**Background**

Porters in public hospitals and care homes push crates of meals, linen and supplies between stores, kitchens and wards. A regional purchasing body is tendering for a low-height delivery AGV with a touchscreen. Staff load its deck, choose a destination on the screen and send it off. The framework covers 150 vehicles a year. The maker is a general machine builder with its own fabrication, machining and assembly, and with regular suppliers for castings, mouldings, forgings, finishes, electronics and catalogue parts.

**Goals**

- Carry 150 kg in 600 x 400 mm crates, stacked up to 600 mm high, with the load's centre within 100 mm of the deck's middle.
- Deck no higher than 400 mm.
- Run at 1.2 m/s on the level. Take short ramps of 5 degrees and cross lift sills 5 mm high, fully laden.
- Work 8 hours on a charge, and recharge overnight.
- Screen of at least 10 inches, its centre 900 to 1,200 mm above the floor.
- Stop before it touches a person in its way, on ramps too.
- Stand still when power fails, yet let one person free it and push it clear on a level floor.
- Let one technician change the battery with hand tools, leaving the screen in place.

**Constraints**

- At most 1,000 mm long, 750 mm wide, 1,350 mm high and 100 kg empty.
- Run in aisles 900 mm wide, and turn round where 1,500 mm is free, keeping 150 mm clear of people and walls.
- Neither overturn nor bend when someone pushes or pulls at the screen with 100 N.
- Indoors, 5 to 40 degrees C, wiped down daily, with no exposed cables.
- Comply with ISO 3691-4.
- Use the sites' docks: 43.2 V, 5 A, through two sprung contacts one above the other, 22 mm apart, their middle 170 mm above the floor.

## Design

**What the brief asks in newtons**

I allow 100 kg for the cart, the most the brief permits, so it weighs 250 kg laden, or 2,453 N. A 5 degree ramp pulls with 214 N, and 2 % rolling resistance adds 49 N. That is 131 N at each of two driven wheels. Eight hours at a mean 120 W takes 960 Wh.

**1. Turning place: driven wheels in the middle**

Two driven wheels steer by their difference in speed, 30 mm behind the body's middle. The furthest bumper corner then sweeps a radius of 528 mm. With 150 mm kept clear all round, a turn needs 1,356 mm. With the driven wheels at the rear castors' place, the radius is 770 mm and the turn needs 1,840 mm, so that layout loses.

**2. Grip on uneven floors: sprung wheels, load on castors**

Six wheels fixed to one frame would leave a driven wheel hanging over any hollow. The frame therefore stands on four castors, and each driven wheel trails on its own arm, 230 mm behind the pivot.

- The spring gives 3.66 N/mm x 53 mm = 194 N. Its lever of 295 to 230 mm makes that 249 N at the tyre, and the arm's and wheel's own weight brings it to about 300 N.
- Over 14 mm of travel each way the tyre keeps 215 to 385 N.
- A rubber buffer ends the upward travel and a rubber pad the downward.

The price is that grip doesn't grow with payload.

**3. Little room inboard: hub motors**

Only 77 mm lies between the tyre's inner face and the frame beam, too little for an in-line geared motor of this power. An outer-rotor motor inside the 170 mm wheel fits, with a spring-applied brake between hub and arm.

- The ramp asks 131 N x 0.085 m = 11.2 N m. The motor gives 7 N m rated and 18 N m peak, so ramps must be short.
- Holding on the ramp asks 9.1 N m a wheel, and the brake gives 15 N m.
- 1.2 m/s is 135 rpm.

The hub turns on a 6003 and a 6004 bearing round a fixed hollow axle, which also leads the cable out.

**4. Stopping before contact**

Two lidars of 270 degrees stand at opposite corners and together see all round. They look out through a slot between skirt and deck, and the walls inside the slot lie along their rays. One lidar at the front would leave the rear blind.

From 1.2 m/s at 1.2 m/s2 the cart needs 0.60 m, plus 0.18 m for 0.15 s of reaction. The forward field is 0.9 m. The tyres must hold 300 - 49 = 251 N. Braking also lifts the trailing arms by 78/230 of that force, leaving 515 N on the tyres, so the friction needed is 0.49.

A safety edge runs round the skirt. Depth cameras in the skirt and under the screen look for what the lidar plane misses.

**5. A screen above the load, on a mast that stands on the deck**

A 600 mm stack tops out at 948 mm. The screen starts at about 998 mm, so the stop button on the head's roof and the brake release in its back stay clear of the crates.

A column down to the chassis would cross the slot and block the front lidar's view along the front. The mast therefore stands on the deck frame. It is a 180 x 40 mm box of 2 mm sheet. Its weakest section is at the cable door: 100 N x 695 mm over about 3,500 mm3 is 20 MPa.

**6. Carrying 150 kg at 348 mm**

The load runs from deck plate to joists, gussets, four posts, cross beams and castors.

- **Deck joists**, 20 x 40 x 2 mm: the whole payload as a point on the middle one gives 1,471 N x 490/4 = 180 N m, or about 86 MPa with the tube's rounded corners.
- **Castor seats**, 8 mm with a 6 mm rib: 1,350 N at 75 mm gives 101 N m, or about 43 MPa.
- **Deck plate**, 4 mm aluminium: steel would add about 10 kg and take the cart to 108 kg, over the limit.

**7. A battery that lifts straight out**

The 38.4 V, 36 Ah pack stands in a well between two deck joists. Its 180 x 200 x 240 mm case takes three layers of 24 cells, each 32 mm thick and 70 mm long: five rows of five places are about 165 mm square, and the layers 212 mm high. The mast has its own pad, and the deck plate is notched round it. Eight deck screws, two strap screws and the four of the rear hatch, behind which its plug sits, free the 12.5 kg pack.

**Making, at 150 a year**

- **Frame, skins, mast, head:** sawn tube and laser-cut, bent sheet, welded and powder coated. No special dies are needed. Threads in the frame are tapped after welding.
- **Hubs, covers, caps:** turned from aluminium bar, with the seats that must run true cut in one chucking.
- **Axles and pivot pins:** turned steel with ground seats.
- **Swing arms:** milled from aluminium bar. A 20.02 mm groove holds the axle and sets the wheel's toe.
- **Bezel:** printed in PETG, because its pillars and bosses would need a mould for only 150 pieces.
- **Lamp lenses:** moulded, at 600 a year.
- **Bought:** castors, motor parts, brakes, bearings, tyres, battery, drive, relay, computers, sensors, screen and safety edge.

**Cables**

- Each wheel's leads meet in one M23 plug under the base plate. One cover of 2 mm aluminium sheet encloses both plugs, and its floor runs on under the arms to catch the brakes' leads.
- The mast's four cables part at M12 connectors, no two of which fit each other, behind a cover in the mast's foot.
- The bumper's lead rises through an open notch, so it lifts off with the skirt.

**Assembly and service**

1. Weld and coat the frame, skirt, deck frame, mast and head.
2. Fit castors, buffers and springs, then the arms. Clamp each wheel with its brake under its arm from below, plug in its leads, and screw the cover over both plugs.
3. Fit switchgear, computer, lidars and front camera, then the electronics tray.
4. Lower the skirt and fit the rear hatch, which carries the charging contacts.
5. Bolt on the deck frame, then the sockets, mast and head.
6. Lower in the battery and strap it, open the rear hatch to plug it in, then close hatch and deck.

A wheel with its motor drops out after the lead cover's four screws, two clamp screws and one plug. A lidar is slower: deck plate, deck frame with mast, and skirt come off first, 20 screws before the lidar's own.

**Check against the brief**

- **Size:** met, about 907 x 666 x 1,197 mm.
- **Mass:** about 98 kg by the pieces' volumes, without cables. The scanners and stronger castors below add more, and the 2 kg left may not cover them all. Where weight can come off is to be worked out; to be weighed.
- **Deck height, crates:** met, 348 mm, with 758 x 632 mm free behind the mast's foot.
- **150 kg:** the joists and castor seats carry it, at 86 and 43 MPa against the 235 MPa yield of S235. With the load 100 mm forward, the front castors share 1,350 N. Missed for one standing alone on a high spot: it would carry 138 kg, and more while braking, against a rating of 120 kg. Stronger castors must replace them, once that braking load is worked out.
- **Aisle, turning:** turning is met, with 1,356 mm of 1,500 mm. In the aisle 117 mm stays free each side, a miss if the 150 mm counts there too. The buyer must say; if it does, the cart may be only 600 mm wide over its bumper.
- **Speed:** motor speed suits 1.2 m/s; to be tested.
- **Ramps:** within peak torque, and the tyres need a friction of 263 / (600 + 89) = 0.38; heating to be tested.
- **Sills:** missed from rest. The front castors need about 1,350 N x 0.576 = 780 N to mount 5 mm, more than the tyres can grip. A run-up is needed. So the control must back the cart off any sill it has stopped at, and take it at 0.5 m/s: 250 kg then carries 31 J, against 1,350 N x 5 mm = 6.8 J to lift the front castors. The jolt to load and castors is to be tested.
- **Stopping:** met by calculation for anyone the lidars see, on a level floor that gives a friction of 0.49; damp floors to be tested, and the speed lowered where they give less. A person lying below the lidars' slot is left to the depth cameras, which the safety relay doesn't read; to be tested. Safety scanners near the floor, front and rear, must see such a person and stop the cart through a relay with four scanner inputs, since the lidars take both of this one's. Their room beside the front camera and the charging contacts is to be checked. Missed at full speed down a ramp: at a friction of 0.49 only about 0.35 m/s2 remains, so site maps limit ramps to 0.5 m/s, from which it stops in 0.43 m. The safety relay must enforce that limit and keep the 0.9 m field there, told by a tilt sensor, as wheel speeds don't show a ramp.
- **Power failure:** the brakes close by spring. Nose down on the 5 degree ramp the tyres must also grip, with a friction of 214 / (600 - 73) = 0.41; ramps that give less when damp must be barred. A hand lever on each frees the wheels, on level floors only. Pushing force to be tested.
- **Running time:** not shown yet. A 960 Wh pack would just cover 8 hours, and only 6.4 once aged to 80 %. Two more scanners, at 4 W each like the lidars, take 64 Wh, so the pack needs (960 + 64) / 0.8 = 1,280 Wh. It holds 38.4 V x 36 Ah = 1,382 Wh. That is only 8 % more, and the mean of 120 W is a guess, to be tested: above 130 W the pack must grow. **Recharge:** 36 Ah at 5 A is about 7.2 hours.
- **Screen:** met, 12 inches, centre at 1,069 mm.
- **100 N at the screen:** by estimate it takes about 150 N sideways to overturn the empty cart. The mast stays straight, at 20 MPa against a yield of at least 140 MPa for DC01. But the empty rear castors carry only some 70 N together, so a pull rocks it on its springs. That comes from the springs that give the grip, and stays open. A forward pull of 100 N turns the cart about its front castors with 107 N m, against 600 N x 0.295 m + 70 N x 0.59 m = 218 N m that hold it. The arms' rubber pads end the rocking after 14 mm, or 14 / 295 x 1,069 = 51 mm at the screen. Whether someone leaning there could still fall is to be tested; if so, weight must move back over the rear castors.
- **Battery change:** met, with the mast in place.
- **Dock:** met in height and spacing, with strips 22 mm apart about a height of 170 mm. They lie 13 mm behind the bumper's face, so the reach of the dock's contacts is to be tested.
- **Wiping, cables:** no exposed cables is met above the skirt's hem, but missed below it. Under the chassis the wheels' leads hang about 15 mm below the skirt's hem, so a cover encloses their plugs there, and its floor runs on under the brakes' leads. At the sides these lie open below the hem, where the skirt can't hide them, so the floor needs upturned edges there, clear of the arms. The leads' short ends beside the wheels stay above the hem on a level floor. The cover leaves 42 mm to the floor, of which the crest of a 5 degree ramp takes at most 590 mm / 4 x 0.087 = 13 mm. Wiping to be tested.
- **Temperature, ISO 3691-4:** to be tested. The standard asks performance level d of whatever detects people. The lidars, safety edge and relay are listed without one, so their makers must certify it, or others must replace them.

**Too little grip, and blind near the floor**

The stronger castors, the scanners near the floor with their relay, the tilt sensor and the lead cover's upturned edges are not in the model that follows, and all of them hold up its release.

design.py (build123d, millimetres) builds the pieces and their assembly, and ends with product, the parts list, where each made piece names the folder of its shop programs. Its other words: bodies: what moves as one, the first standing still; joins: how the copies of a body hold; joints: a tree, each at 0 in the pose drawn; stops: copies that meet at the end of a range; rolls: how it runs on the floor; springs: their two ends; cables: drawn only; order: each copy with the way it comes from, and how far; show: about six seconds of the product at work; along: threaded on before the wire is fixed; carries: the load of its use; yearly: how many are made in a year; spec: the ratings, loads, sizes and flows of such a product; drives: what moves each axis; tools: tool points with their payload; tolerances: datums, sizes and fits that matter, by piece. Part 1 of 4:

FILE: design.py
"""Low platform delivery AGV: two braked hub-motor wheels on sprung arms, four castors, a load deck over a lidar slot, and a touchscreen mast.

The front is toward -x and the robot's left toward -y.
"""
import math
from functools import cache

from build123d import *


# ---- Body
LENGTH, WIDTH, CORNER_R = 850, 630, 115
CORNER_X, CORNER_Y = LENGTH / 2 - CORNER_R, WIDTH / 2 - CORNER_R
SKIN_T = 1.5
SKIRT_Z, LEDGE_Z = 74, 253  # the skirt's hem and the top of its ledge
REAR_PANEL_W = 360  # butt-welded and ground flush
LEDGE_OPENING, LEDGE_HOLE = (530, 440, 20), 5
LEDGE_SCREWS = [(s * x, s * y) for s in (1, -1) for x, y in ((-390, 135), (-390, -40), (-135, -294), (200, -294))]
BASE_WINDOW, BASE_WINDOW_Z = (80, 20), 196
BUTTON_X, POWER_Z, RESET_Z, BUTTON_HOLE = 275, 203, 165, 19.2
SLOT_T, SLOT_H = 1.2, 48
SLOT_PATH = [(-280, 235.6), (-335, -292), (-92, -277), (-92, -235), (279.2, -235)]  # its faces lie along the lidars' rays
LIDAR_X, LIDAR_Y, LIDAR_Z, LIDAR_HOLE = 355, 245, 205, 66
LIDAR_TURN = 45  # each looks out along its corner's diagonal, with its blind quarter toward the slot walls
LIDAR_BASE, LIDAR_BASE_H, LIDAR_HEAD, LIDAR_H, LIDAR_PITCH = 56, 45, 50, 92, 36

# ---- Bumper: a safety edge in one length, with its tape switch in the nose and a hollow behind it
BUMPER_OUT, BUMPER_H, BUMPER_R = 18, 26, 9
BUMPER_Z = SKIRT_Z + BUMPER_H / 2
RAIL_T, RAIL_H, SPACER_T, SPACER_H, RAIL_GAP, RAIL_PLAY = 2, 16, 2, 9, 14, 0.2  # rail and spacer make a T for its lips
TAPE_T, TAPE_H, TAPE_OUT, BUMPER_WEB = 4, 14, 11, 1.5

# ---- Castors
CASTOR_X, FRONT_TRACK, REAR_TRACK = 295, 400, 460
CASTOR_D, CASTOR_W, CASTOR_H, CASTOR_TRAIL, CASTOR_CENTRE_D = 75, 25, 100, 30, 48
CASTOR_PLATE, CASTOR_HOLES, CASTOR_T = (77, 67), (61.5, 51.5), 3
CASTOR_HUB, CASTOR_AXLE, CASTOR_RACE, CASTOR_RACE_H = 32, 8, 50, 9
CASTORS = [(-CASTOR_X, -FRONT_TRACK / 2), (-CASTOR_X, FRONT_TRACK / 2), (CASTOR_X, -REAR_TRACK / 2), (CASTOR_X, REAR_TRACK / 2)]

# ---- Welded frame
BASE_T, BASE_PLAY = 4, 1
BASE_TOP = CASTOR_H + BASE_T
TUBE, TUBE_WALL, TUBE_R = 40, 3, 5
BEAM_TOP = BASE_TOP + TUBE
CROSS_X, CROSS_L, LONG_Y = 230, 540, 135  # the posts stand where the beams cross
LONG_L = 2 * CROSS_X - TUBE
SEAT_L, SEAT_W, SEAT_T, SEAT_PLAY = 90, 80, 8, 0.2  # the castors' seats are let into the base plate, flush underneath
SEAT_TOP = CASTOR_H + SEAT_T
POST_CAP, POST_CAP_T = 52, 8
STAY_T, STAY_W, STAY_REACH, STAY_LIP = 4, 20, 22, 10
RIB_L, RIB_T, RIB_TOE = 80, 6, 8
RIVET_NUT_HOLE, RIVET_NUT_HEAD, RIVET_NUT_COLLAR, RIVET_NUT_L, RIVET_NUT_Y = 7, 1, TUBE_WALL + 1.3, 9.8, 127

# ---- Drive wheels
AXLE_X, TRACK, WHEEL_D, TYRE_W, HUB_D, CAP_D = 30, 510, 170, 46, 134, 100
AXLE_Z = WHEEL_D / 2
RING_D, DISH_D, DISH_Z, CAP_Z = 120, 114, 19, 29  # along the axle, from the tyre's middle outward
# Inside the hub motor
TYRE_RIB_W, TYRE_RIB_H, TYRE_STRETCH = 16, 2, 3  # the tyre is stretched on to a knurled rim, and its rib lies in the rim's groove
HUB_BORE, HUB_STEP_D, HUB_STEP_Z, HUB_WALL_Z, CAP_SPIGOT = 118, 112, 9, 13, 60
MAGNET_D, MAGNET_L, STATOR_D, STATOR_L, STATOR_Z, STATOR_SLOTS, MAGNETS = 105, 25, 104, 23, -15, 27, 30
OUTER_BEARING, OUTER_BEARING_Z = (17, 35, 10, 22.8), 14  # 6003: bore, outside, width, inner ring
INNER_BEARING, INNER_BEARING_Z = (20, 42, 12, 27), -24  # 6004
SEAL, SEAL_Z = (20, 35, 7), -31.5  # DIN 3760
COVER_Z, COVER_SPIGOT_Z, COVER_BOSS_D, COVER_LIP_D = -28, -20, 54, 28
COVER_NECK_D, COVER_NECK_Z, COVER_SQUARE, COVER_SQUARE_Z = 48, -36, 41, -29  # the square drives the brake's disc
COVER_PCD, COVER_SCREWS, COVER_THREAD, CAP_PCD, CAP_SCREWS = 126, 6, 10, 80, 4
AXLE_END, AXLE_FLATS, AXLE_COLLAR, AXLE_BORE, AXLE_BORE_Z = -95, 17, 26, 12, -5
STATOR_SEAT, STATOR_FLAT, LEAD_SLOT, LEAD_SLOT_Z = 22, 9.5, (9, 6), -6
ENCODER_Z, ENCODER_D, ENCODER_BORE = -9, 60, 38
CAP_PLAY, COVER_PLAY, GLUE_PLAY, LEAD_IN, STATOR_PRESS = 0.04, 0.08, 0.06, 0.5, 0.04
BEARING_PRESS, BEARING_SLIP, END_FLOAT = 0.02, 0.01, 0.2  # the outer rings turn, so their seats are N7; the inner rings stand, and slide on at g6
BEARING_BAND = [-0.013, 0.012]  # N7 of ISO 286, about the seats as drawn
CAP_BORE, COVER_BORE = OUTER_BEARING[1] - BEARING_PRESS, INNER_BEARING[1] - BEARING_PRESS

# ---- Brakes: springs close them, and current frees them
BRAKE_D, BRAKE_BORE, BRAKE_L, BRAKE_PLATE_T, BRAKE_PCD, BRAKE_SCREWS, BRAKE_THREAD = 94, 50, 19.5, 2.5, 85, 3, 8
DISC_D, DISC_T, DISC_PLAY = 76, 3, 0.1
CARRIER_T, CARRIER_EDGE, CARRIER_PLAY = 6, 9, 0.2
LEVER_AT, LEVER_L, LEVER_BAR, LEVER_GRIP, LEVER_PIN, LEVER_SWING = (-53, 0, 8), 97, (12, 5), (40, 16, 9), 5, 12  # the hand release ends behind the tyre, above the skirt's hem

# ---- Each wheel's leads end in one plug under the base plate
MOTOR_CABLE, WHEEL_PLUG_X, WHEEL_PLUG_Y = 7, -100, 70
WHEEL_SOCKET_THREAD, WHEEL_SOCKET_HOLE, WHEEL_SOCKET_TAIL, WHEEL_SOCKET_FACE, WHEEL_SOCKET_FLANGE, WHEEL_SOCKET_NUT = 25, 25.3, 10, 15, (32, 3), (30, 5)
WHEEL_PLUG_THREAD, WHEEL_PLUG_RING, WHEEL_PLUG_D, WHEEL_PLUG_DROP, WHEEL_PLUG_REACH = 23, (28, 16), 20, 31, 38
LEAD_COVER_X, LEAD_COVER_Z, LEAD_COVER_WALL, LEAD_COVER_END, LEAD_COVER_PITCH = -75, 42, 50, 66, (120, 180)  # round both plugs
LEAD_COVER_W, LEAD_COVER_L = 230, 432  # of its walls, and of its floor, which runs on under the arms

# ---- Suspension. The frame stands on its four castors; each drive wheel trails on an arm, and a spring presses it down with 300 N
ARM_REACH, PIVOT_Z, ARM_SWING = 230, 78, 3.5  # 14 mm each way at the wheel
ARM_W, ARM_NOSE, ARM_TAIL, ARM_DOWN, ARM_UP = 40, 20, 318, 20, 30
ARM_NECK, ARM_BROW, ARM_CHIN, ARM_HEEL, ARM_SOLE = 35, 18, 50, 268, 16  # its top is ARM_BROW high up to the neck; its underside steps up at chin and heel
PIVOT_X, ARM_Y, BRAKE_Z = AXLE_X - ARM_REACH, TRACK / 2 + AXLE_END + ARM_W / 2, AXLE_END + ARM_W + CARRIER_T
GROOVE_W, CLAMP_L, CLAMP_T, CLAMP_GAP, CLAMP_PITCH, ARM_THREAD = 20.02, 64, 12, 0.5, 42, 26  # the groove's flanks hold the axle's round, and so set the wheel's toe
CLAMP_Z = AXLE_Z - AXLE_FLATS / 2 - CLAMP_T
JAW_Z, GROOVE_Z = CLAMP_Z + CLAMP_T + CLAMP_GAP - PIVOT_Z, AXLE_Z + AXLE_FLATS / 2 - PIVOT_Z
BUSH, BUSH_PRESS = (16, 22, 16, 28, 3), 0.04  # bore, outside, length, flange, its thickness
LUG_T, LUG_R, LUG_PLAY, LUG_ROOT = 8, 16, 0.5, 46  # its root reaches forward under the cross beam
LUG_Y = ARM_W / 2 + BUSH[4] + LUG_PLAY
PIN_D, PIN_L, PIN_GROOVE, PIN_GROOVE_W = 15.96, 71, 15.2, 1.1  # grooves to DIN 471
PIN_GROOVE_Z = LUG_Y + LUG_T + LUG_PLAY
STOP_REACH, STOP_LUG_T, STOP_LUG_ROOT = 245, 8, 52  # a buffer over each arm, so far behind the pivot
BUFFER_D, BUFFER_TIP, BUFFER_H, BUFFER_STUD, BUFFER_PLATE = 40, 35, 20, 23, 2
SPRING_REACH, SPRING_D, SPRING_WIRE, SPRING_COILS, SPRING_FREE, SPRING_L = 295, 34, 3.2, 10, 123, 70  # 3.7 N/mm and 194 N; the arm and wheel add their own weight
SPRING_POCKET, SPRING_FLANGE, SPRING_SPIGOT = (35, 4), (36, 4), (27, 10)
SPRING_Z = PIVOT_Z + ARM_UP - SPRING_POCKET[1]
TOWER_T, TOWER_BEND, TOWER_W, TOWER_REACH, TOWER_TOP = 6, 8, 40, 34, 212  # the spring's bracket
ROD_D, ROD_L, ROD_WAY, ROD_FLATS, ROD_HEAD, ROD_NUT_H, ROD_LOCK_H = 10, 160, 16, 16, 6.4, 8.4, 11.4  # a nut on the rod sets the preload
DROOP_PAD, DROOP_WASHER, DROOP_Z = (30, 9.5, 6), (30, 10.5, 2.5), 69  # the pad grips the rod's end, and catches the arm when the wheel hangs
BAY_HALF, BAY_FRONT, BAY_OUT, BAY_LEVER, BAY_NOTCH, BAY_NOTCH_Y = 92, 24, 292, (186, 246), 80, 125

# ---- Battery and electrics
BATTERY, BATTERY_X, BATTERY_Z = (180, 200, 240), 110, 57  # it lifts out between the two rear joists
BATTERY_HANDLE, BATTERY_HANDLE_X, BATTERY_PLAY = (12, 120, 34), 40, 1
TRAY_T, TRAY_FLANGE, STRAP_FOOT = 2, 24, 10
STRAP_W, PAD_Y, PAD_W, PAD_T, PAD_GAP = 40, 70, 36, 3, 2  # the foam pads are squeezed a third
BATTERY_TOP = BATTERY_Z + BATTERY[2]
SHELF_T, SHELF_X, SHELF_L, SHELF_W, SHELF_LIP, SHELF_SCREW_PITCH = 2, -107, 186, 432, 16, 120
SHELF_FOOT_Z = BEAM_TOP + RIVET_NUT_HEAD
SHELF_Z = SHELF_FOOT_Z + SHELF_T
FLANGE_T = 3  # of every bought box
STANDOFF_L, STANDOFF_D, CLINCH_D, PCB_T = 8, 4.2, 5.4, 1.6
PCB_Z = SHELF_FOOT_Z + STANDOFF_L
UP, DOWN, AFT, FORE, LEFT, RIGHT = (0, 0, 1), (0, 0, -1), (1, 0, 0), (-1, 0, 0), (0, -1, 0), (0, 1, 0)


def grid(dx, dy):
    return [(x, y) for x in (-dx / 2, dx / 2) for y in (-dy / 2, dy / 2)]


def keyed(dx, dy, offset):
    """Four holes, of which two stand closer together, so that the piece fits one way up only."""
    return grid(dx, dy - 2 * offset)[:2] + grid(dx, dy)[2:]


DRIVE_AT, DRIVE, DRIVE_HOLES = Pos(SHELF_X, 58, SHELF_Z), (124, 97, 31), grid(138, 60)
DRIVE_PORTS = {"plus": ((50, -18, 41), UP), "minus": ((50, 12, 41), UP), "left": ((-40, -33, 41), UP), "right": ((-40, 32, 41), UP), "can": ((-10, 0, 41), UP), "safety": ((15, 22, 41), UP)}
RELAY_AT, RELAY, RELAY_HOLES, RELAY_PITCH = Pos(SHELF_X, 175, SHELF_Z), (120, 70, 30), [(-67, 0), (67, 0)], 22
RELAY_ROWS = (("rear lidar", "monitor", "drive", "supply", "reset"), ("stop", "rear select", "left speed", "left brake", "edge"), ("front lidar", "front select", "right speed", "right brake", "coil"))
RELAY_PORTS = {name: (((column - 2) * RELAY_PITCH, (row - 1) * RELAY_PITCH, 40), UP) for row, plugged in enumerate(RELAY_ROWS) for column, name in enumerate(plugged)}
COMPUTER_AT, COMPUTER, COMPUTER_HOLES = Pos(-308, 0, BASE_TOP), (104, 170, 52), grid(84, 186)
COMPUTER_PORTS = {"supply": ((-24, -95, 32), LEFT), "can": ((-8, -95, 32), LEFT), "rear lidar": ((8, -95, 32), LEFT), "front lidar": ((-24, 95, 32), RIGHT),
                  "base camera": ((-8, 95, 32), RIGHT), "hood camera": ((8, 95, 32), RIGHT), "head": ((24, 95, 32), RIGHT)}
FUSE_AT, FUSE, FUSE_HOLES = Pos(300, -60, BASE_TOP), (50, 24, 20), [(-32, 0), (32, 0)]
FUSE_PORTS = {"in": ((15, 0, 30), UP), "out": ((-15, 0, 30), UP)}
ISOLATOR_AT, ISOLATOR, ISOLATOR_HOLES, ISOLATOR_HOLE = Location((375, -70, BASE_TOP), (0, 0, -90)), (56, 56, 42), [(-36, 0), (36, 0)], 48
ISOLATOR_PORTS = {"in": ((14, 0, 52), UP), "out": ((-14, 0, 52), UP)}
CONTACTOR_AT, CONTACTOR, CONTACTOR_HOLES = Pos(300, 72, BASE_TOP), (44, 52), [(0, -30), (0, 30)]
CONTACTOR_PORTS = {"in": ((0, -11, 62), UP), "tap": ((4, -11, 57), AFT), "out": ((0, 11, 62), UP), "coil": ((14, 4, 62), UP)}
PRECHARGE = (9, 30, 9)  # a resistor whose two lugs bridge the contactor's studs
FUSE_BLOCK_AT, FUSE_BLOCK, FUSE_BLOCK_HOLES = Pos(385, 83, BASE_TOP), (36, 56, 22), [(-25, 0), (25, 0)]
FUSE_BLOCK_PORTS = {"in": ((0, -22, 32), UP), "logic": ((-8, 20, 32), UP), "charge": ((8, 20, 32), UP)}
BATTERY_AT = Pos(BATTERY_X, 0, BATTERY_Z)
BATTERY_PORTS = {name: ((80, y, BATTERY[2] + 6), AFT) for name, y in (("plus", -26), ("data", 0), ("minus", 26))}
INLET_AT, INLET, INLET_HOLES, INLET_PLUG = Pos(305, 0, BASE_TOP), (56, 40, 20), [(-36, 0), (36, 0)], (24, 38, 30)  # the battery's plug in its socket
INLET_PORTS = {"pack plus": ((-14, -12, 55), UP), "pack minus": ((-14, 12, 55), UP), "pack data": ((-14, 0, 55), UP),
               "plus": ((14, -13, 30), UP), "minus": ((14, 13, 30), UP), "data": ((14, 0, 30), UP), "tap": ((18, 13, 25), AFT)}
POWER_AT, POWER_PCB, POWER_HOLES = Pos(SHELF_X, -55, PCB_Z), (130, 96), grid(120, 86)
POWER_PLUGS = {"battery": (54, -20), "charge": (54, 15), "computer": (-54, -27), "controller": (-54, -9), "relay": (-54, 9), "head": (-54, 24), "button": (22, 40)}
CONTROL_AT, CONTROL_PCB, CONTROL_HOLES = Pos(SHELF_X, -175, PCB_Z), (100, 80), grid(90, 70)
CONTROL_PLUGS = {"supply": (42, 20), "drive": (42, 0), "battery": (42, -16), "computer": (-42, 0), "monitor": (-14, 34), "lamp 1": (-30, -32), "lamp 2": (-10, -32), "lamp 3": (10, -32), "lamp 4": (30, -32)}
LEAD_NOTCH, LEAD_X = (24, 24), 408  # the bumper's lead rises through an open notch, and lifts off with the skirt
CAMERA, CAMERA_PITCH, CAMERA_PLUG_Y = (25, 90, 25), 45, 38
BRACKET_T, BRACKET_W, BRACKET_FOOT, BASE_BRACKET_PITCH = 2, 58, 23, 30
BASE_CAMERA_X = -397  # its back
BASE_BRACKET_SCREW_X = BASE_CAMERA_X + 16
LIDAR_BRACKET_T, LIDAR_BRACKET_X, LIDAR_BRACKET_Y, LIDAR_FOOT = 3, (-9, 27), 32, 28
LIDAR_FOOT_HOLES = [(0, LIDAR_BRACKET_Y + 19), (18, LIDAR_BRACKET_Y + 19)]
# A hatch in the rear panel carries the charging contacts and opens on all three fuses, the battery's plug and the contactor
HATCH_KEY = 8
HATCH, HATCH_OPENING, HATCH_HOLES = (314, 128, 8), (280, 104, 8), keyed(298, 80, HATCH_KEY)
CHARGE_Z, CHARGE_FLANGE, CHARGE_BOSS, CHARGE_HOLES = 170, (136, 60, 8), (102, 46, 2), keyed(120, 40, HATCH_KEY)
STRIP, STRIP_PITCH, STRIP_SCREW_PITCH = (90, 14, 3), 22, 60
STRIP_WASHER, WAVE_GAP = (7, 3.2, 0.5), 0.6

# ---- Deck
BAND_Z, PLATE_Z, PLATE_T, PLATE_OUT = 302.5, 344, 4, 1
DECK_Z = PLATE_Z + PLATE_T
LAMP_Z, LAMP_L, LAMP_H = 323, 120, 24
LAMP_RELIEF = 1  # the plate bridges each corner, and puts no load on the strip over its lamp
# Under the plate
PAN_OPENING = (530, 440, 10)
JOIST_W, JOIST_H, JOIST_WALL, JOIST_R = 20, 40, 2, 3
JOIST_Z = PLATE_Z - JOIST_H / 2
JOIST_X, JOIST_Y, OUTRIGGER_Y = 280, 255, 125
SIDE_JOIST_L, CROSS_JOIST_L = 2 * JOIST_X + JOIST_W, 2 * JOIST_Y - JOIST_W
OUTRIGGER_L = LENGTH / 2 - SKIN_T - SIDE_JOIST_L / 2
MAST_WAYS, LAMP_WAY, WAY_D = (-60, -20, 20, 60), 222, 22  # each way passes its lead's plug
GUSSET_T, GUSSET_EDGE, GUSSET_HOLE, DECK_WASHER = 5, 25, 11, (16, 8.4, 1.6)
TAB_T, TAB_W, TAB_ROOT, TAB_L = 5, 30, 30, WIDTH / 2 - SKIN_T - JOIST_Y - JOIST_W / 2
DOUBLER_T, DOUBLER_L = 8, 100
SOCKET_THREAD, SOCKET_HOLE, SOCKET_FACE, SOCKET_TAIL, SOCKET_FLANGE, SOCKET_NUT = 16, 16.2, 10, 13, (20, 3), (19, 3)  # M12 connectors, IEC 61076-2-101, rear mount
PLUG_THREAD, PLUG_REACH, PLUG_L = 12, 8.5, 55
SOCKET_PLATE, SOCKET_SPACER, SOCKET_SCREWS = (26, 146, 2), (8, 4.3, 20), [(0, -40), (0, 40)]  # on two spacers, which raise the plugs' rings to the mast's door
SOCKET_Z = PLATE_Z + SOCKET_SPACER[2]
LENS_FLANGE, LENS_PLAY, LENS_PROUD, LENS_BOSS_PITCH, LAMP_PCB_R, LAMP_PCB = 4, 0.3, 0.5, 66, 90, (80, 20)
DECK_TABS = [(-LENGTH / 2 + SKIN_T + TAB_ROOT, s * 185, 0) for s in (-1, 1)] + [(-145, s * (WIDTH / 2 - SKIN_T - TAB_ROOT), -s * 90) for s in (-1, 1)] + [
    (x, s * (JOIST_Y - JOIST_W / 2 - TAB_ROOT), -s * 90) for x in (-240, 240) for s in (-1, 1)]

# ---- Mast
MAST_X, MAST_W, MAST_D, MAST_T, MAST_BEND, MAST_TOP = -372, 180, 40, 2, 2, 1052
MAST_FRONT, MAST_BACK = MAST_X - MAST_D / 2, MAST_X + MAST_D / 2
FOOT, FOOT_T, FOOT_R = (80, 220), 4, 6
MAST_Z = DECK_Z + FOOT_T
MAST_SCREWS = [(MAST_X + x, y) for x, y in grid(60, 110) + grid(26, 200)]
MAST_WAY, MAST_SHOULDER = (30, 150, 4), 1041  # the bends end at the shoulder, and the back runs on to meet the head
MAST_PAD_GAP = 0.5  # the foot stands on a pad of its own, so that the deck plate comes off with the mast in place
MAST_DOOR, MAST_DOOR_Z, MAST_COVER, MAST_COVER_HOLES = (152, 90, 8), 419, (168, 122, 6), grid(100, 108)  # in the mast's back, over the plugs
HOOD_X, HOOD_Z, HOOD_WINDOW, HOOD_WINDOW_Z, HOOD_SCREW_X, HOOD_SLOT = -455, 929, (72, 17), 946, -417, 12
HOOD_CAMERA_X = HOOD_X + MAST_T + 0.5 + CAMERA[0]  # its back

# ---- Head: x across, y up the screen, z out of it
HEAD_X, HEAD_Z, HEAD_TILT, HEAD_RAKE = -442, 1069, 14, 9
HEAD_W, HEAD_H, HEAD_D, HEAD_R, HEAD_WALL, HEAD_SEAM = 326, 192, 89, 22, 1.5, 0.4
BEZEL_T, BEZEL_CHAMFER, SCREEN = 7, 6, (266, 146)
GRILLE_AT, GRILLE_ROWS, GRILLE_COLUMNS, GRILLE_PITCH, GRILLE_HOLE = (10, -46), 16, 6, 6, 2
STOP_X, STOP_DEPTH, STOP_HOLE = 95, 45, 22.3
# Inside the head
PANEL, PANEL_FRONT, LIP_H, LIP_T, LIP_PLAY = (284, 162, 6), 3, 3, 2, 0.8
HEAD_FLOOR_W, HEAD_FLOOR_T, HEAD_RIB_T, HEAD_RIB_FRONT, HEAD_RIB_SPINE, HEAD_RIB_TOE, HEAD_RIB_KNEE = 160, 4, 2, -14, -66, 10, 45
HEAD_RIB_X = HEAD_FLOOR_W / 2 - 4
BEZEL_BOSSES, BEZEL_BOSS_Z, PILLAR_D, PILLAR_ROOT = grid(302, 128), HEAD_WALL - HEAD_D, 11, 13  # the bezel's four pillars reach the head's back
BOSS_D, CLAMP_BOSSES, SCREEN_CLAMP = 9, grid(298, 70), (20, 90, 2)
SCREEN_PAD, SCREEN_PAD_GAP = (6, 80, 3), 2  # foam, squeezed a third
SEAT_PLATE_T, SEAT_OPENING, SEAT_OPENING_Y = 5, (104, 60), 46
HEAD_WAY, HEAD_WAY_Y = (96, 22), 62
MOUNT_T, MOUNT_H, MOUNT_Y, HEAD_PIN, HEAD_PIN_HOLE = 5, 48, -56, (6, 12), 6.3  # the head slides on to two pins, and is screwed through its back
HEAD_SCREWS, HEAD_PINS = [(x, MOUNT_Y + y) for x, y in grid(130, 26)], [(-50, MOUNT_Y), (50, MOUNT_Y)]
DISPLAY, DISPLAY_Y, DISPLAY_HOLES = (110, 80), 5, grid(100, 70)
DISPLAY_PORTS = {"supply": ((36, -50, 8), (0, -1, 0)), "lan": ((-36, -50, 8), (0, -1, 0)), "screen": ((0, 28, 16), UP), "left": ((42, 5, 12), UP), "right": ((-42, 5, 12), UP),
                 "aerial 1": ((25, 30, 12), UP), "aerial 2": ((-25, 30, 12), UP)}
SPEAKER_D, SPEAKER_H = 40, 5.5
RELEASE_XY = (125, -20)  # the brake release button is in the head's back, under the fingers of whoever pushes
AERIAL, AERIAL_X, AERIAL_DEPTH = (36, 22), (-35, -115), 65  # two low domes at the back of the roof, which is their ground plane
AERIAL_STUD, AERIAL_HOLE, AERIAL_NUT = (12, 10), 12.2, (17, 4)

# ---- Cable fittings as sold
RING_TERMINAL_HOLE = 3.2  # hole in the ring
RING_TERMINAL_B = 5.7  # ring's outer diameter
RING_TERMINAL_T = 0.75  # ring thickness
RING_TERMINAL_F = 5  # from the stud's axis to the sleeve
RING_TERMINAL_H = 10  # sleeve length
RING_TERMINAL_BARREL = 3.3  # barrel's outer diameter; its bore is BARREL - 2 T
RING_TERMINAL_BARRELL = 4.8  # barrel length
RING_TERMINAL_SLEEVE = 4.3  # sleeve diameter before crimping
RUBBER_GROMMET_HOLE = 8  # hole in the panel
RUBBER_GROMMET_T = 1.5  # panel thickness
RUBBER_GROMMET_BORE = 5  # bore, for the cable
RUBBER_GROMMET_OD = 12  # flange diameter
RUBBER_GROMMET_F = 1.8  # flange thickness, each side
RUBBER_GROMMET_H = 5.1  # height over all
RUBBER_GROMMET_SKIN = 0  # skin that closes the bore at the outer face, 0 if open

TILT, RAKE = math.radians(HEAD_TILT), math.radians(HEAD_RAKE)
HEAD_AT = Location(Plane((HEAD_X, 0, HEAD_Z), (0, -1, 0), (-math.cos(TILT), 0, math.sin(TILT))))
SHELL_D = HEAD_D - BEZEL_T
RAKED = Vector(0, math.sin(RAKE), -math.cos(RAKE))  # the way the head's walls run back
FLOOR_L = SHELL_D / math.cos(RAKE)
HEAD_FLOOR = Plane((0, -HEAD_H / 2, -BEZEL_T), (1, 0, 0), (0, math.cos(RAKE), math.sin(RAKE)))  # underside; y runs back
HEAD_ROOF = Plane((0, HEAD_H / 2, -BEZEL_T), (1, 0, 0), HEAD_FLOOR.z_dir)
FLOOR_AT = HEAD_AT * Location(HEAD_FLOOR)
LOW = (Align.CENTER, Align.CENTER, Align.MIN)
HIGH = (Align.CENTER, Align.CENTER, Align.MAX)
CLEAR = {3: 3.4, 4: 4.5, 5: 5.5, 6: 6.6, 8: 9, 10: 11}
PITCH = {3: 0.5, 4: 0.7, 5: 0.8, 6: 1, 8: 1.25, SOCKET_THREAD: 1.5, WHEEL_SOCKET_THREAD: 1.5}
SINK = 2.24  # an ISO 10642 head, in diameters


def spot(place, *point):
    return (place * Pos(*point)).position


def way(place, direction):
    return spot(place, *direction) - place.position


def facing(point, z_dir, x_dir=None):
    return Location(Plane(origin=point, x_dir=x_dir, z_dir=z_dir))


def polar(d, count, start=0):
    return [(d / 2 * math.cos(a), d / 2 * math.sin(a)) for a in (math.radians(start + 360 * k / count) for k in range(count))]


def moved(place, points):
    return [(p.X, p.Y) for p in (spot(place, x, y, 0) for x, y in points)]


def bent(path, t, r):
    """The section of a sheet t thick whose middle follows the path, with bends of inside radius r."""
    with BuildSketch() as section:
        with BuildLine():
            FilletPolyline(*path, radius=r + t / 2)
        trace(line_width=t)
    return section.sketch


def turned(profile):
    """A round piece from its half section, as (radius, z)."""
    with BuildPart() as piece:
        with BuildSketch(Plane.XZ):
            Polygon(*profile, align=None)
        revolve(axis=Axis.Z)
    return piece.part


def ring(outside, bore, length):
    with BuildPart() as piece:
        Cylinder(outside / 2, length, align=LOW)
        Hole(bore / 2)
    return piece.part


def tube(w, h, wall, r, length):
    """A length of hollow section along x."""
    with BuildPart() as piece:
        with BuildSketch(Plane.YZ):
            RectangleRounded(w, h, r)
            RectangleRounded(w - 2 * wall, h - 2 * wall, r - wall, mode=Mode.SUBTRACT)
        extrude(amount=length / 2, both=True)
    return piece.part


def outline(inset):
    """The body's plan, so much inside the skin."""
    with BuildSketch() as plan:
        RectangleRounded(LENGTH - 2 * inset, WIDTH - 2 * inset, CORNER_R - inset)
    return plan.sketch


def wrap():
    """The skin's section round the front, both sides and all four corners."""
    x, y = (LENGTH - SKIN_T) / 2, (WIDTH - SKIN_T) / 2
    return bent([(x, -REAR_PANEL_W / 2), (x, -y), (-x, -y), (-x, y), (x, y), (x, REAR_PANEL_W / 2)], SKIN_T, CORNER_R - SKIN_T)


# ---- Where the fasteners stand
SIDES = (-1, 1)
CORNERS = [Location((sx * CORNER_X, sy * CORNER_Y, 0), (0, 0, a)) for sx, sy, a in ((-1, -1, 225), (-1, 1, 135), (1, -1, 315), (1, 1, 45))]  # x points out
LIDARS = [Location((LIDAR_X, -LIDAR_Y, 0), (0, 0, -LIDAR_TURN)), Location((-LIDAR_X, LIDAR_Y, 0), (0, 0, 180 - LIDAR_TURN))]
POSTS = grid(2 * CROSS_X, 2 * LONG_Y)
CASTOR_BOLTS = [(x + dx, y + dy) for x, y in CASTORS for dx, dy in grid(*CASTOR_HOLES)]
BOXES = ((COMPUTER_AT, COMPUTER_HOLES), (FUSE_AT, FUSE_HOLES), (ISOLATOR_AT, ISOLATOR_HOLES), (CONTACTOR_AT, CONTACTOR_HOLES), (FUSE_BLOCK_AT, FUSE_BLOCK_HOLES), (INLET_AT, INLET_HOLES))
BOX_SCREWS = [p for at, holes in BOXES for p in moved(at, holes)]
CLAMP_SCREWS = [(ARM_REACH + s * CLAMP_PITCH / 2, 0) for s in SIDES]
BRAKE_HOLES = polar(BRAKE_PCD, BRAKE_SCREWS, 60)
TRAVEL_STOPS = [(PIVOT_X + STOP_REACH, s * ARM_Y) for s in SIDES]
SPRINGS = [(PIVOT_X + SPRING_REACH, s * ARM_Y) for s in SIDES]
WHEEL_PLUGS = [(WHEEL_PLUG_X, s * WHEEL_PLUG_Y) for s in SIDES]
LIDAR_FEET = [p for at in LIDARS for p in moved(at, LIDAR_FOOT_HOLES)]
CAMERA_FEET = [(BASE_BRACKET_SCREW_X, s * BASE_BRACKET_PITCH / 2) for s in SIDES]
STRAP_SCREWS = [(BATTERY_X, s * RIVET_NUT_Y) for s in SIDES]
LEAD_COVER_SCREWS = [(LEAD_COVER_X + x, y) for x, y in grid(*LEAD_COVER_PITCH)]
SHELF_SCREWS = [(SHELF_X + x, y) for x, y in grid(SHELF_SCREW_PITCH, 2 * RIVET_NUT_Y)]
RIVET_NUT_X = [x for x, y in SHELF_SCREWS + STRAP_SCREWS if y > 0]
SHELF_NUTS = moved(DRIVE_AT, DRIVE_HOLES) + moved(RELAY_AT, RELAY_HOLES)
SHELF_STANDOFFS = moved(POWER_AT, POWER_HOLES) + moved(CONTROL_AT, CONTROL_HOLES)
STRIP_SCREWS = grid(STRIP_SCREW_PITCH, STRIP_PITCH)


# ---- Frame
def make_base_plate():
    with BuildPart() as plate:
        with BuildSketch() as plan:
            add(outline(SKIN_T + BASE_PLAY))
            front, near, far, inner, outer = PIVOT_X + BAY_FRONT, AXLE_X - BAY_HALF, AXLE_X + BAY_HALF, ARM_Y - LUG_Y, ARM_Y + LUG_Y
            notch = [(AXLE_X - BAY_NOTCH / 2, inner), (AXLE_X - BAY_NOTCH / 2, BAY_NOTCH_Y), (AXLE_X + BAY_NOTCH / 2, BAY_NOTCH_Y), (AXLE_X + BAY_NOTCH / 2, inner)]  # over the motor's cable
            bay = [(front, inner), *notch, (far, inner), (far, outer), (BAY_LEVER[0], outer), BAY_LEVER, (far, BAY_LEVER[1]), (far, BAY_OUT), (near, BAY_OUT), (near, outer), (front, outer)]
            for s in SIDES:  # a bay for each arm, with its wheel and brake lever
                Polygon(*[(x, s * y) for x, y in bay][::s], align=None, mode=Mode.SUBTRACT)
            fillet([v for v in plan.vertices() if any(math.dist((v.X, abs(v.Y)), corner) < 0.1 for corner in bay)], 3)
            with Locations((BATTERY_X, 0)):  # battery well
                RectangleRounded(BATTERY[0] + 4 * BATTERY_PLAY, BATTERY[1] + 2 * BATTERY_PLAY, 2, mode=Mode.SUBTRACT)
            with Locations((LENGTH / 2, 0)):  # notch for the bumper's lead
                RectangleRounded(2 * LEAD_NOTCH[0], LEAD_NOTCH[1], 6, mode=Mode.SUBTRACT)
            with Locations(*CASTORS):
                RectangleRounded(SEAT_L + SEAT_PLAY, SEAT_W + SEAT_PLAY, TUBE_R, mode=Mode.SUBTRACT)
        extrude(amount=BASE_T)
        for points, d in ((BOX_SCREWS + LIDAR_FEET + CAMERA_FEET + LEAD_COVER_SCREWS, 4), (WHEEL_PLUGS, WHEEL_SOCKET_HOLE), (moved(ISOLATOR_AT, [(0, 0)]), ISOLATOR_HOLE)):
            with Locations(*points):
                Hole(d / 2)
    return plate.part


def make_cross_beam():
    return tube(TUBE, TUBE, TUBE_WALL, TUBE_R, CROSS_L)


def make_long_beam():
    with BuildPart() as beam:
        add(tube(TUBE, TUBE, TUBE_WALL, TUBE_R, LONG_L))
        with Locations(*[(x, RIVET_NUT_Y - LONG_Y) for x in RIVET_NUT_X]):  # through both walls: turned over, one beam serves the other side
            Hole(RIVET_NUT_HOLE / 2)
    return beam.part


POST_L = BAND_Z + SKIN_T - POST_CAP_T - BEAM_TOP


def make_post():
    return tube(TUBE, TUBE, TUBE_WALL, TUBE_R, POST_L)


def make_post_cap():
    with BuildPart() as cap:
        with BuildSketch():
            RectangleRounded(POST_CAP, POST_CAP, TUBE_R)
        extrude(amount=POST_CAP_T)
        Hole(8 / 2)
    return cap.part


def make_castor_seat():
    with BuildPart() as seat:
        with BuildSketch():
            RectangleRounded(SEAT_L, SEAT_W, TUBE_R)
        extrude(amount=SEAT_T)
        with Locations(*grid(*CASTOR_HOLES)):
            Hole(8 / 2)
    return seat.part


def make_castor_rib():
    """Stands on the castor's seat, against the cross beam."""
    high = BEAM_TOP - TUBE_R - SEAT_TOP
    with BuildPart() as rib:
        with BuildSketch():
            Polygon((0, 0), (RIB_L, 0), (RIB_L, RIB_TOE), (RIB_TOE, high), (0, high), align=None)
        extrude(amount=RIB_T / 2, both=True)
    return rib.part


def make_pivot_lug():
    """Hangs under the base plate; about the pivot."""
    with BuildPart() as lug:
        with BuildSketch():
            Polygon((-LUG_R, 0), (LUG_R, 0), (LUG_R, CASTOR_H - PIVOT_Z), (-LUG_ROOT, CASTOR_H - PIVOT_Z), align=None)
            Circle(LUG_R)
        extrude(amount=LUG_T)
        Hole(BUSH[0] / 2)
    return lug.part


def make_stop_lug():
    """Lies on the long beam; about the buffer's stud; y points outboard."""
    with BuildPart() as lug:
        with BuildSketch():
            with Locations((0, -STOP_LUG_ROOT)):
                RectangleRounded(BUFFER_D, STOP_LUG_ROOT + BUFFER_D / 2, 3, align=(Align.CENTER, Align.MIN))
        extrude(amount=STOP_LUG_T)
        Hole(CLEAR[8] / 2)
    return lug.part


def make_spring_bracket():
    """Stands on the long beam; about the guide rod; y points outboard."""
    top = TOWER_TOP - BEAM_TOP - TOWER_T / 2
    with BuildPart() as bracket:
        with BuildSketch(Plane.YZ):
            add(bent([(-TOWER_REACH, 0), (-TOWER_REACH, top), (TOWER_W / 2, top)], TOWER_T, TOWER_BEND))
        extrude(amount=TOWER_W / 2, both=True)
        Hole(CLEAR[ROD_D] / 2)
    return bracket.part


def make_cover_stay():
    top = LEDGE_Z - SKIN_T - BASE_TOP - STAY_T / 2
    with BuildPart() as stay:
        with BuildSketch(Plane.XZ):
            add(bent([(0, STAY_T / 2), (STAY_REACH, STAY_T / 2), (STAY_REACH, top), (-STAY_LIP, top)], STAY_T, STAY_T))
        extrude(amount=STAY_W / 2, both=True)
        with Locations((0, 0, top)):
            Hole(4 / 2, depth=STAY_T)
    return stay.part


# ---- Suspension
def make_swing_arm():
    """About its pivot: the axle is clamped under it, and the spring stands on its tail."""
    with BuildPart() as arm:
        with BuildSketch(Plane.XZ):
            Polygon((-ARM_NOSE, -ARM_DOWN), (ARM_CHIN, -ARM_DOWN), (ARM_CHIN, JAW_Z), (ARM_HEEL, JAW_Z), (ARM_HEEL, ARM_SOLE), (ARM_TAIL, ARM_SOLE), (ARM_TAIL, ARM_UP),
                    (ARM_NECK, ARM_UP), (ARM_NECK, ARM_BROW), (-ARM_NOSE, ARM_BROW), align=None)
        extrude(amount=ARM_W / 2, both=True)
        with Locations((ARM_REACH, 0, GROOVE_Z)):  # the axle's upper flat bears on this groove's floor
            Box(GROOVE_W, ARM_W, AXLE_FLATS, align=HIGH, mode=Mode.SUBTRACT)
        with Locations(*[(x, y, JAW_Z) for x, y in CLAMP_SCREWS]):
            Hole(6.8 / 2)
            Cylinder(8 / 2, ARM_THREAD, align=LOW, mode=Mode.SUBTRACT)
        with Locations((SPRING_REACH, 0, ARM_UP)):  # the spring's pocket, and room for the guide rod
            CounterBoreHole(ROD_WAY / 2, SPRING_POCKET[0] / 2, SPRING_POCKET[1])
        for s in SIDES:
            with Locations(facing((0, s * ARM_W / 2, 0), (0, s, 0))):
                CounterSinkHole(BUSH[1] / 2, BUSH[1] / 2 + LEAD_IN, counter_sink_angle=90)
    return arm.part


def make_suspension_spring():
    """As fitted."""
    return ring(SPRING_D, SPRING_D - 2 * SPRING_WIRE, SPRING_L)


SEAT_OUTSIDE = [(SPRING_SPIGOT[0] / 2 - 1, -SPRING_SPIGOT[1]), (SPRING_SPIGOT[0] / 2, 1 - SPRING_SPIGOT[1]), (SPRING_SPIGOT[0] / 2, 0), (SPRING_FLANGE[0] / 2, 0), (SPRING_FLANGE[0] / 2, SPRING_FLANGE[1])]
SEAT_BORE = ROD_D + 0.5


def make_spring_seat():
    """Centres the spring's top on the guide rod, under the preload nut."""
    return turned([(SEAT_BORE / 2, -SPRING_SPIGOT[1]), *SEAT_OUTSIDE, (SEAT_BORE / 2, SPRING_FLANGE[1])])


def make_guide_rod():
    """A hexagon screw that is threaded to its head."""
    with BuildPart() as rod:
        add(turned([(0, -ROD_L), (ROD_D / 2 - 0.6, -ROD_L), (ROD_D / 2, 0.6 - ROD_L), (ROD_D / 2, 0), (0, 0)]))
        with BuildSketch():
            RegularPolygon(ROD_FLATS / 2, 6, major_radius=False)
        extrude(amount=ROD_HEAD)
    return rod.part


def make_droop_pad():
    return ring(*DROOP_PAD)


def make_axle_clamp():
    """Presses on the axle's lower flat, and stands just off the arm."""
    with BuildPart() as clamp:
        Box(CLAMP_L, ARM_W, CLAMP_T, align=LOW)
        with Locations(*[(s * CLAMP_PITCH / 2, 0) for s in SIDES]):
            Hole(CLEAR[8] / 2)
    return clamp.part


def make_brake_carrier():
    """Keyed on the axle's flats, between their shoulder and the arm."""
    with BuildPart() as carrier:
        with BuildSketch() as plan:
            RegularPolygon(BRAKE_PCD / 2 + 2 * CARRIER_EDGE, BRAKE_SCREWS, rotation=60)
            fillet(plan.vertices(), CARRIER_EDGE)
        extrude(amount=CARRIER_T)
        with BuildSketch():
            Circle((INNER_BEARING[0] + CARRIER_PLAY) / 2)
            Rectangle(AXLE_COLLAR, AXLE_FLATS + CARRIER_PLAY, mode=Mode.INTERSECT)
        extrude(amount=CARRIER_T, mode=Mode.SUBTRACT)
        with Locations(*[(x, y, CARRIER_T) for x, y in BRAKE_HOLES]):
            CounterSinkHole(CLEAR[4] / 2, 4 * SINK / 2, counter_sink_angle=90)
    return carrier.part


def make_pivot_pin():
    r, floor, end = PIN_D / 2, PIN_GROOVE / 2, PIN_L / 2
    half = [(r, PIN_GROOVE_Z), (floor, PIN_GROOVE_Z), (floor, PIN_GROOVE_Z + PIN_GROOVE_W), (r, PIN_GROOVE_Z + PIN_GROOVE_W), (r, end - LEAD_IN), (r - LEAD_IN, end), (0, end)]
    return turned([(x, -z) for x, z in half[::-1]] + half)


def make_travel_stop():
    """A rubber buffer, hanging from z = 0."""
    with BuildPart() as buffer:
        Cone(BUFFER_TIP / 2, BUFFER_D / 2, BUFFER_H, align=HIGH)
        fillet(buffer.edges().group_by(Axis.Z)[0], 2.4)
        Cylinder(BUFFER_D / 2 - 1, BUFFER_PLATE, align=HIGH, mode=Mode.SUBTRACT)
    return buffer.part


def make_stop_stud():
    return turned([(0, -BUFFER_PLATE), (BUFFER_D / 2 - 1, -BUFFER_PLATE), (BUFFER_D / 2 - 1, 0), (4, 0), (4, BUFFER_STUD - 0.8), (3.2, BUFFER_STUD), (0, BUFFER_STUD)])


# ---- Hub motor: z along the axle, outward
HUB_OUTSIDE = [(HUB_D / 2 - LEAD_IN, -TYRE_W / 2), (HUB_D / 2, LEAD_IN - TYRE_W / 2), (HUB_D / 2, TYRE_W / 2 - LEAD_IN), (HUB_D / 2 - LEAD_IN, TYRE_W / 2)]
HUB_DISH = [(RING_D / 2, TYRE_W / 2), (DISH_D / 2, DISH_Z), (CAP_SPIGOT / 2 + LEAD_IN, DISH_Z), (CAP_SPIGOT / 2, DISH_Z - LEAD_IN)]
HUB_INSIDE = [(HUB_BORE / 2 + LEAD_IN, -TYRE_W / 2), (HUB_BORE / 2, LEAD_IN - TYRE_W / 2), (HUB_BORE / 2, HUB_STEP_Z), (HUB_STEP_D / 2, HUB_STEP_Z), (HUB_STEP_D / 2, HUB_WALL_Z), (CAP_SPIGOT / 2, HUB_WALL_Z)]


def make_wheel_hub():
    with BuildPart() as hub:
        add(turned(HUB_OUTSIDE + HUB_DISH + HUB_INSIDE[::-1]))
        with Locations((0, 0, -TYRE_RIB_W / 2)):  # groove for the tyre's rib; the rim on each side is knurled
            add(ring(WHEEL_D, HUB_D - 2 * TYRE_RIB_H, TYRE_RIB_W), mode=Mode.SUBTRACT)
        with Locations(*polar(CAP_PCD, CAP_SCREWS, 45)):
            Hole(4 / 2)
        with Locations(*[(x, y, -TYRE_W / 2) for x, y in polar(COVER_PCD, COVER_SCREWS)]):
            Cylinder(4 / 2, COVER_THREAD, align=LOW, mode=Mode.SUBTRACT)
            Cylinder((4 - PITCH[4]) / 2, COVER_THREAD + 3, align=LOW, mode=Mode.SUBTRACT)
    return hub.part


CAP_SEAT_Z = OUTER_BEARING_Z + OUTER_BEARING[2]
CAP_FIT = (CAP_SPIGOT - CAP_PLAY) / 2
CAP_OUTSIDE = [(CAP_FIT - LEAD_IN, OUTER_BEARING_Z), (CAP_FIT, OUTER_BEARING_Z + LEAD_IN), (CAP_FIT, DISH_Z), (CAP_D / 2, DISH_Z), (CAP_D / 2, CAP_Z - 3), (CAP_D / 2 - 3, CAP_Z)]
CAP_INSIDE = [(CAP_BORE / 2 + LEAD_IN, OUTER_BEARING_Z), (CAP_BORE / 2, OUTER_BEARING_Z + LEAD_IN), (CAP_BORE / 2, CAP_SEAT_Z),
              (OUTER_BEARING[1] / 2 - 3, CAP_SEAT_Z), (OUTER_BEARING[1] / 2 - 3, CAP_SEAT_Z + 1.5), (0, CAP_SEAT_Z + 1.5)]


def make_hub_cap():
    """Carries the outer bearing."""
    with BuildPart() as cap:
        add(turned(CAP_OUTSIDE + [(0, CAP_Z)] + CAP_INSIDE[::-1]))
        with Locations(*[(x, y, CAP_Z) for x, y in polar(CAP_PCD, CAP_SCREWS, 45)]):
            CounterSinkHole(CLEAR[4] / 2, 4 * SINK / 2, counter_sink_angle=90)
    return cap.part


COVER_SEAT_Z = INNER_BEARING_Z + INNER_BEARING[2]
COVER_FIT = (HUB_BORE - COVER_PLAY) / 2
COVER_FACE = [(COVER_BOSS_D / 2, COVER_SEAT_Z), (COVER_BOSS_D / 2, COVER_SPIGOT_Z), (COVER_FIT - LEAD_IN, COVER_SPIGOT_Z), (COVER_FIT, COVER_SPIGOT_Z - LEAD_IN),
              (COVER_FIT, -TYRE_W / 2), (HUB_D / 2, -TYRE_W / 2)]
COVER_BACK = [(COVER_NECK_D / 2 - 1, COVER_NECK_Z), (COVER_NECK_D / 2, COVER_NECK_Z + 1), (COVER_NECK_D / 2, COVER_Z), (HUB_D / 2 - LEAD_IN, COVER_Z), (HUB_D / 2, COVER_Z + LEAD_IN)]
COVER_INSIDE = [(COVER_BORE / 2 + LEAD_IN, COVER_SEAT_Z), (COVER_BORE / 2, COVER_SEAT_Z - LEAD_IN), (COVER_BORE / 2, INNER_BEARING_Z), (SEAL[1] / 2 + LEAD_IN, INNER_BEARING_Z),
                (SEAL[1] / 2, INNER_BEARING_Z - LEAD_IN), (SEAL[1] / 2, SEAL_Z), (COVER_LIP_D / 2, SEAL_Z), (COVER_LIP_D / 2, COVER_NECK_Z)]


def make_hub_cover():
    """Carries the inner bearing and the seal, and drives the brake's disc"""
    with BuildPart() as cover:
        add(turned(COVER_BACK + COVER_FACE[::-1] + COVER_INSIDE))
        with BuildSketch(Plane.XY.offset(COVER_NECK_Z)):
            Circle(COVER_NECK_D)
            Rectangle(COVER_SQUARE, COVER_SQUARE, mode=Mode.SUBTRACT)
        extrude(amount=COVER_SQUARE_Z - COVER_NECK_Z, mode=Mode.SUBTRACT)
        with Locations(*polar(COVER_PCD, COVER_SCREWS)):
            Hole(CLEAR[4] / 2)
    return cover.part


CAP_JOURNAL, COVER_JOURNAL, STATOR_JOURNAL = OUTER_BEARING[0] - BEARING_SLIP, INNER_BEARING[0] - BEARING_SLIP, STATOR_SEAT + STATOR_PRESS

AXLE_SHOULDER_Z, AXLE_BORE_TIP = OUTER_BEARING_Z - END_FLOAT, AXLE_BORE_Z + 0.18 * AXLE_BORE
AXLE_OUTER = [(CAP_JOURNAL / 2 - LEAD_IN, CAP_SEAT_Z), (CAP_JOURNAL / 2, CAP_SEAT_Z - LEAD_IN), (CAP_JOURNAL / 2, AXLE_SHOULDER_Z), (STATOR_JOURNAL / 2 - LEAD_IN, AXLE_SHOULDER_Z),
              (STATOR_JOURNAL / 2, AXLE_SHOULDER_Z - LEAD_IN), (STATOR_JOURNAL / 2, 0), (AXLE_COLLAR / 2, 0)]
AXLE_INNER = [(COVER_JOURNAL / 2 - 1, AXLE_END), (COVER_JOURNAL / 2, AXLE_END + 1), (COVER_JOURNAL / 2, COVER_SEAT_Z), (AXLE_COLLAR / 2, COVER_SEAT_Z)]


def make_axle():
    """Stands still; the motor's cable leaves through its bore"""
    with BuildPart() as axle:
        add(turned([(AXLE_BORE / 2, AXLE_END), *AXLE_INNER, *AXLE_OUTER[::-1], (0, CAP_SEAT_Z), (0, AXLE_BORE_TIP), (AXLE_BORE / 2, AXLE_BORE_Z)]))
        with Locations(*[(0, s * AXLE_FLATS, AXLE_END) for s in SIDES]):  # flats for the clamp and the brake's carrier
            Box(AXLE_COLLAR, AXLE_FLATS, BRAKE_Z - AXLE_END, align=LOW, mode=Mode.SUBTRACT)
        with Locations((0, STATOR_FLAT, 0)):  # flat that keys the stator
            Box(AXLE_COLLAR, AXLE_COLLAR, OUTER_BEARING_Z, align=(Align.CENTER, Align.MIN, Align.MIN), mode=Mode.SUBTRACT)
        with BuildSketch(Plane.XZ):
            with Locations((0, LEAD_SLOT_Z)):
                SlotOverall(*LEAD_SLOT, rotation=90)
        extrude(amount=-AXLE_COLLAR, mode=Mode.SUBTRACT)
    return axle.part


def make_stator():
    """Wound core on its spider"""
    with BuildPart() as stator:
        with BuildSketch(Plane.XY.offset(STATOR_Z)):
            Circle(STATOR_D / 2)
            with PolarLocations(STATOR_D / 2 - 6, STATOR_SLOTS):
                Rectangle(14, 2.5, mode=Mode.SUBTRACT)
        extrude(amount=STATOR_L)
        with Locations((0, 0, STATOR_Z - 3)):  # end turns
            Cylinder(STATOR_D / 2 - 4, STATOR_L + 6, align=LOW)
            Cylinder(ENCODER_D / 2 + 3, STATOR_L + 6, align=LOW, mode=Mode.SUBTRACT)
        Cylinder(ENCODER_D / 2 + 3, 4, align=LOW)
        Cylinder(STATOR_SEAT / 2 + 7, OUTER_BEARING_Z - 1, align=LOW)
        with Locations(*polar(ENCODER_D - 8, 3, 30)):  # posts for the sensor board
            Cylinder(2.5, -ENCODER_Z - PCB_T, align=HIGH)
        with BuildSketch():
            Circle(STATOR_SEAT / 2)
            with Locations((0, STATOR_FLAT)):
                Rectangle(STATOR_SEAT, STATOR_SEAT, align=(Align.CENTER, Align.MIN), mode=Mode.SUBTRACT)
        extrude(amount=OUTER_BEARING_Z, mode=Mode.SUBTRACT)
    return stator.part


def make_magnet_ring():
    with BuildPart() as rotor:
        add(ring(HUB_BORE - GLUE_PLAY, MAGNET_D, MAGNET_L))
        with PolarLocations(MAGNET_D / 2, MAGNETS):
            Box(6, 1.5, MAGNET_L, align=LOW, mode=Mode.SUBTRACT)
    return rotor.part


def make_tyre():
    """Its bore is drawn as it is before it is stretched on."""
    bore = (HUB_D - TYRE_STRETCH) / 2
    with BuildPart() as tyre:
        with BuildSketch(Plane.XZ) as section:
            with Locations((bore, 0)):
                Rectangle(WHEEL_D / 2 - bore, TYRE_W, align=(Align.MIN, Align.CENTER))
            fillet(section.vertices().group_by(Axis.X)[-1], 12)
            chamfer(section.vertices().group_by(Axis.X)[0], TYRE_STRETCH / 2)
            with Locations((bore, 0)):  # rib
                Rectangle(TYRE_RIB_H, TYRE_RIB_W, align=(Align.MAX, Align.CENTER))
        revolve(axis=Axis.Z)
    return tyre.part


DISC_Z = BRAKE_L - BRAKE_PLATE_T - DISC_T - DISC_PLAY
BRAKE_PORT = ((BRAKE_D / 2, 0, 6), AFT)


def make_brake():
    """The coil with its springs and armature, the end plate on three sleeves, and the hand release's fork; drawn free"""
    with BuildPart() as brake:
        add(ring(BRAKE_D, BRAKE_BORE, BRAKE_L))
        with Locations((0, 0, DISC_Z - DISC_PLAY)):
            Cylinder(BRAKE_D / 2, DISC_T + 2 * DISC_PLAY, align=LOW, mode=Mode.SUBTRACT)
        with Locations(*BRAKE_HOLES):
            Cylinder(3.5, BRAKE_L, align=LOW)
            Cylinder(4 / 2, BRAKE_THREAD, align=LOW, mode=Mode.SUBTRACT)
        with Locations(*[Pos(*LEVER_AT) * Pos(1.5, s * (LEVER_BAR[0] / 2 + 2.2), 0) for s in SIDES]):
            Box(14, 4, 2 * LEVER_PIN)
        with Locations(Location(LEVER_AT, (90, 0, 0))):
            Cylinder(LEVER_PIN / 2, LEVER_BAR[0] + 4)
    return brake.part


def make_brake_lever():
    """Pulled outward, its cam draws the armature off the disc, opens the release switch and stays over centre; about its pin"""
    with BuildPart() as lever:
        with Locations((-LEVER_L, 0)):
            Box(*LEVER_GRIP, align=(Align.MIN, Align.CENTER, Align.CENTER))
        fillet(lever.edges(), 3)
        Box(LEVER_L - LEVER_GRIP[0] / 2, *LEVER_BAR, align=(Align.MAX, Align.CENTER, Align.CENTER))
        with Locations(Rot(90, 0, 0)):
            Cylinder(LEVER_PIN, LEVER_BAR[0])
            Hole(LEVER_PIN / 2 + 0.05)
    return lever.part


def make_brake_disc():
    """Floats on the cover's square"""
    square = COVER_SQUARE + 2 * DISC_PLAY
    with BuildPart() as disc:
        with BuildSketch():
            Circle(DISC_D / 2)
            RectangleRounded(square, square, 4, mode=Mode.SUBTRACT)
        extrude(amount=DISC_T)
    return disc.part


def make_seal():
    bore, outside, width = SEAL
    return turned([(outside / 2, 0), (outside / 2, width), (outside / 2 - 2, width), (outside / 2 - 2, 2), (bore / 2 + 3, 2), (bore / 2 + 2.5, width - 1), (bore / 2, width - 1), (bore / 2, width - 2), (bore / 2 + 1.5, 0)])


# ---- Castor: the plate's top at z = 0
def make_castor_plate():
    floor = 2 * CASTOR_T + CASTOR_RACE_H
    with BuildPart() as plate:
        Box(*CASTOR_PLATE, CASTOR_T, align=HIGH)
        fillet(plate.edges().filter_by(Axis.Z), 2.5 * CASTOR_T)
        with Locations(*grid(*CASTOR_HOLES)):
            Hole(8.2 / 2)
        with Locations((0, 0, -CASTOR_T)):  # upper ball race and king pin
            Cone(0.46 * CASTOR_RACE, 0.36 * CASTOR_RACE, 0.45 * CASTOR_RACE_H, align=HIGH)
            Cylinder(CASTOR_AXLE / 2 + 1, floor + 0.2 - CASTOR_T, align=HIGH)
        with Locations((0, 0, -floor - 0.2)):
            Cone(0.6 * CASTOR_AXLE, 0.8 * CASTOR_AXLE + 1, 0.3 * CASTOR_AXLE, align=HIGH)
    return plate.part


CASTOR_AXLE_AT = Location((-CASTOR_TRAIL, 0, CASTOR_D / 2 - CASTOR_H), (90, 0, 0))
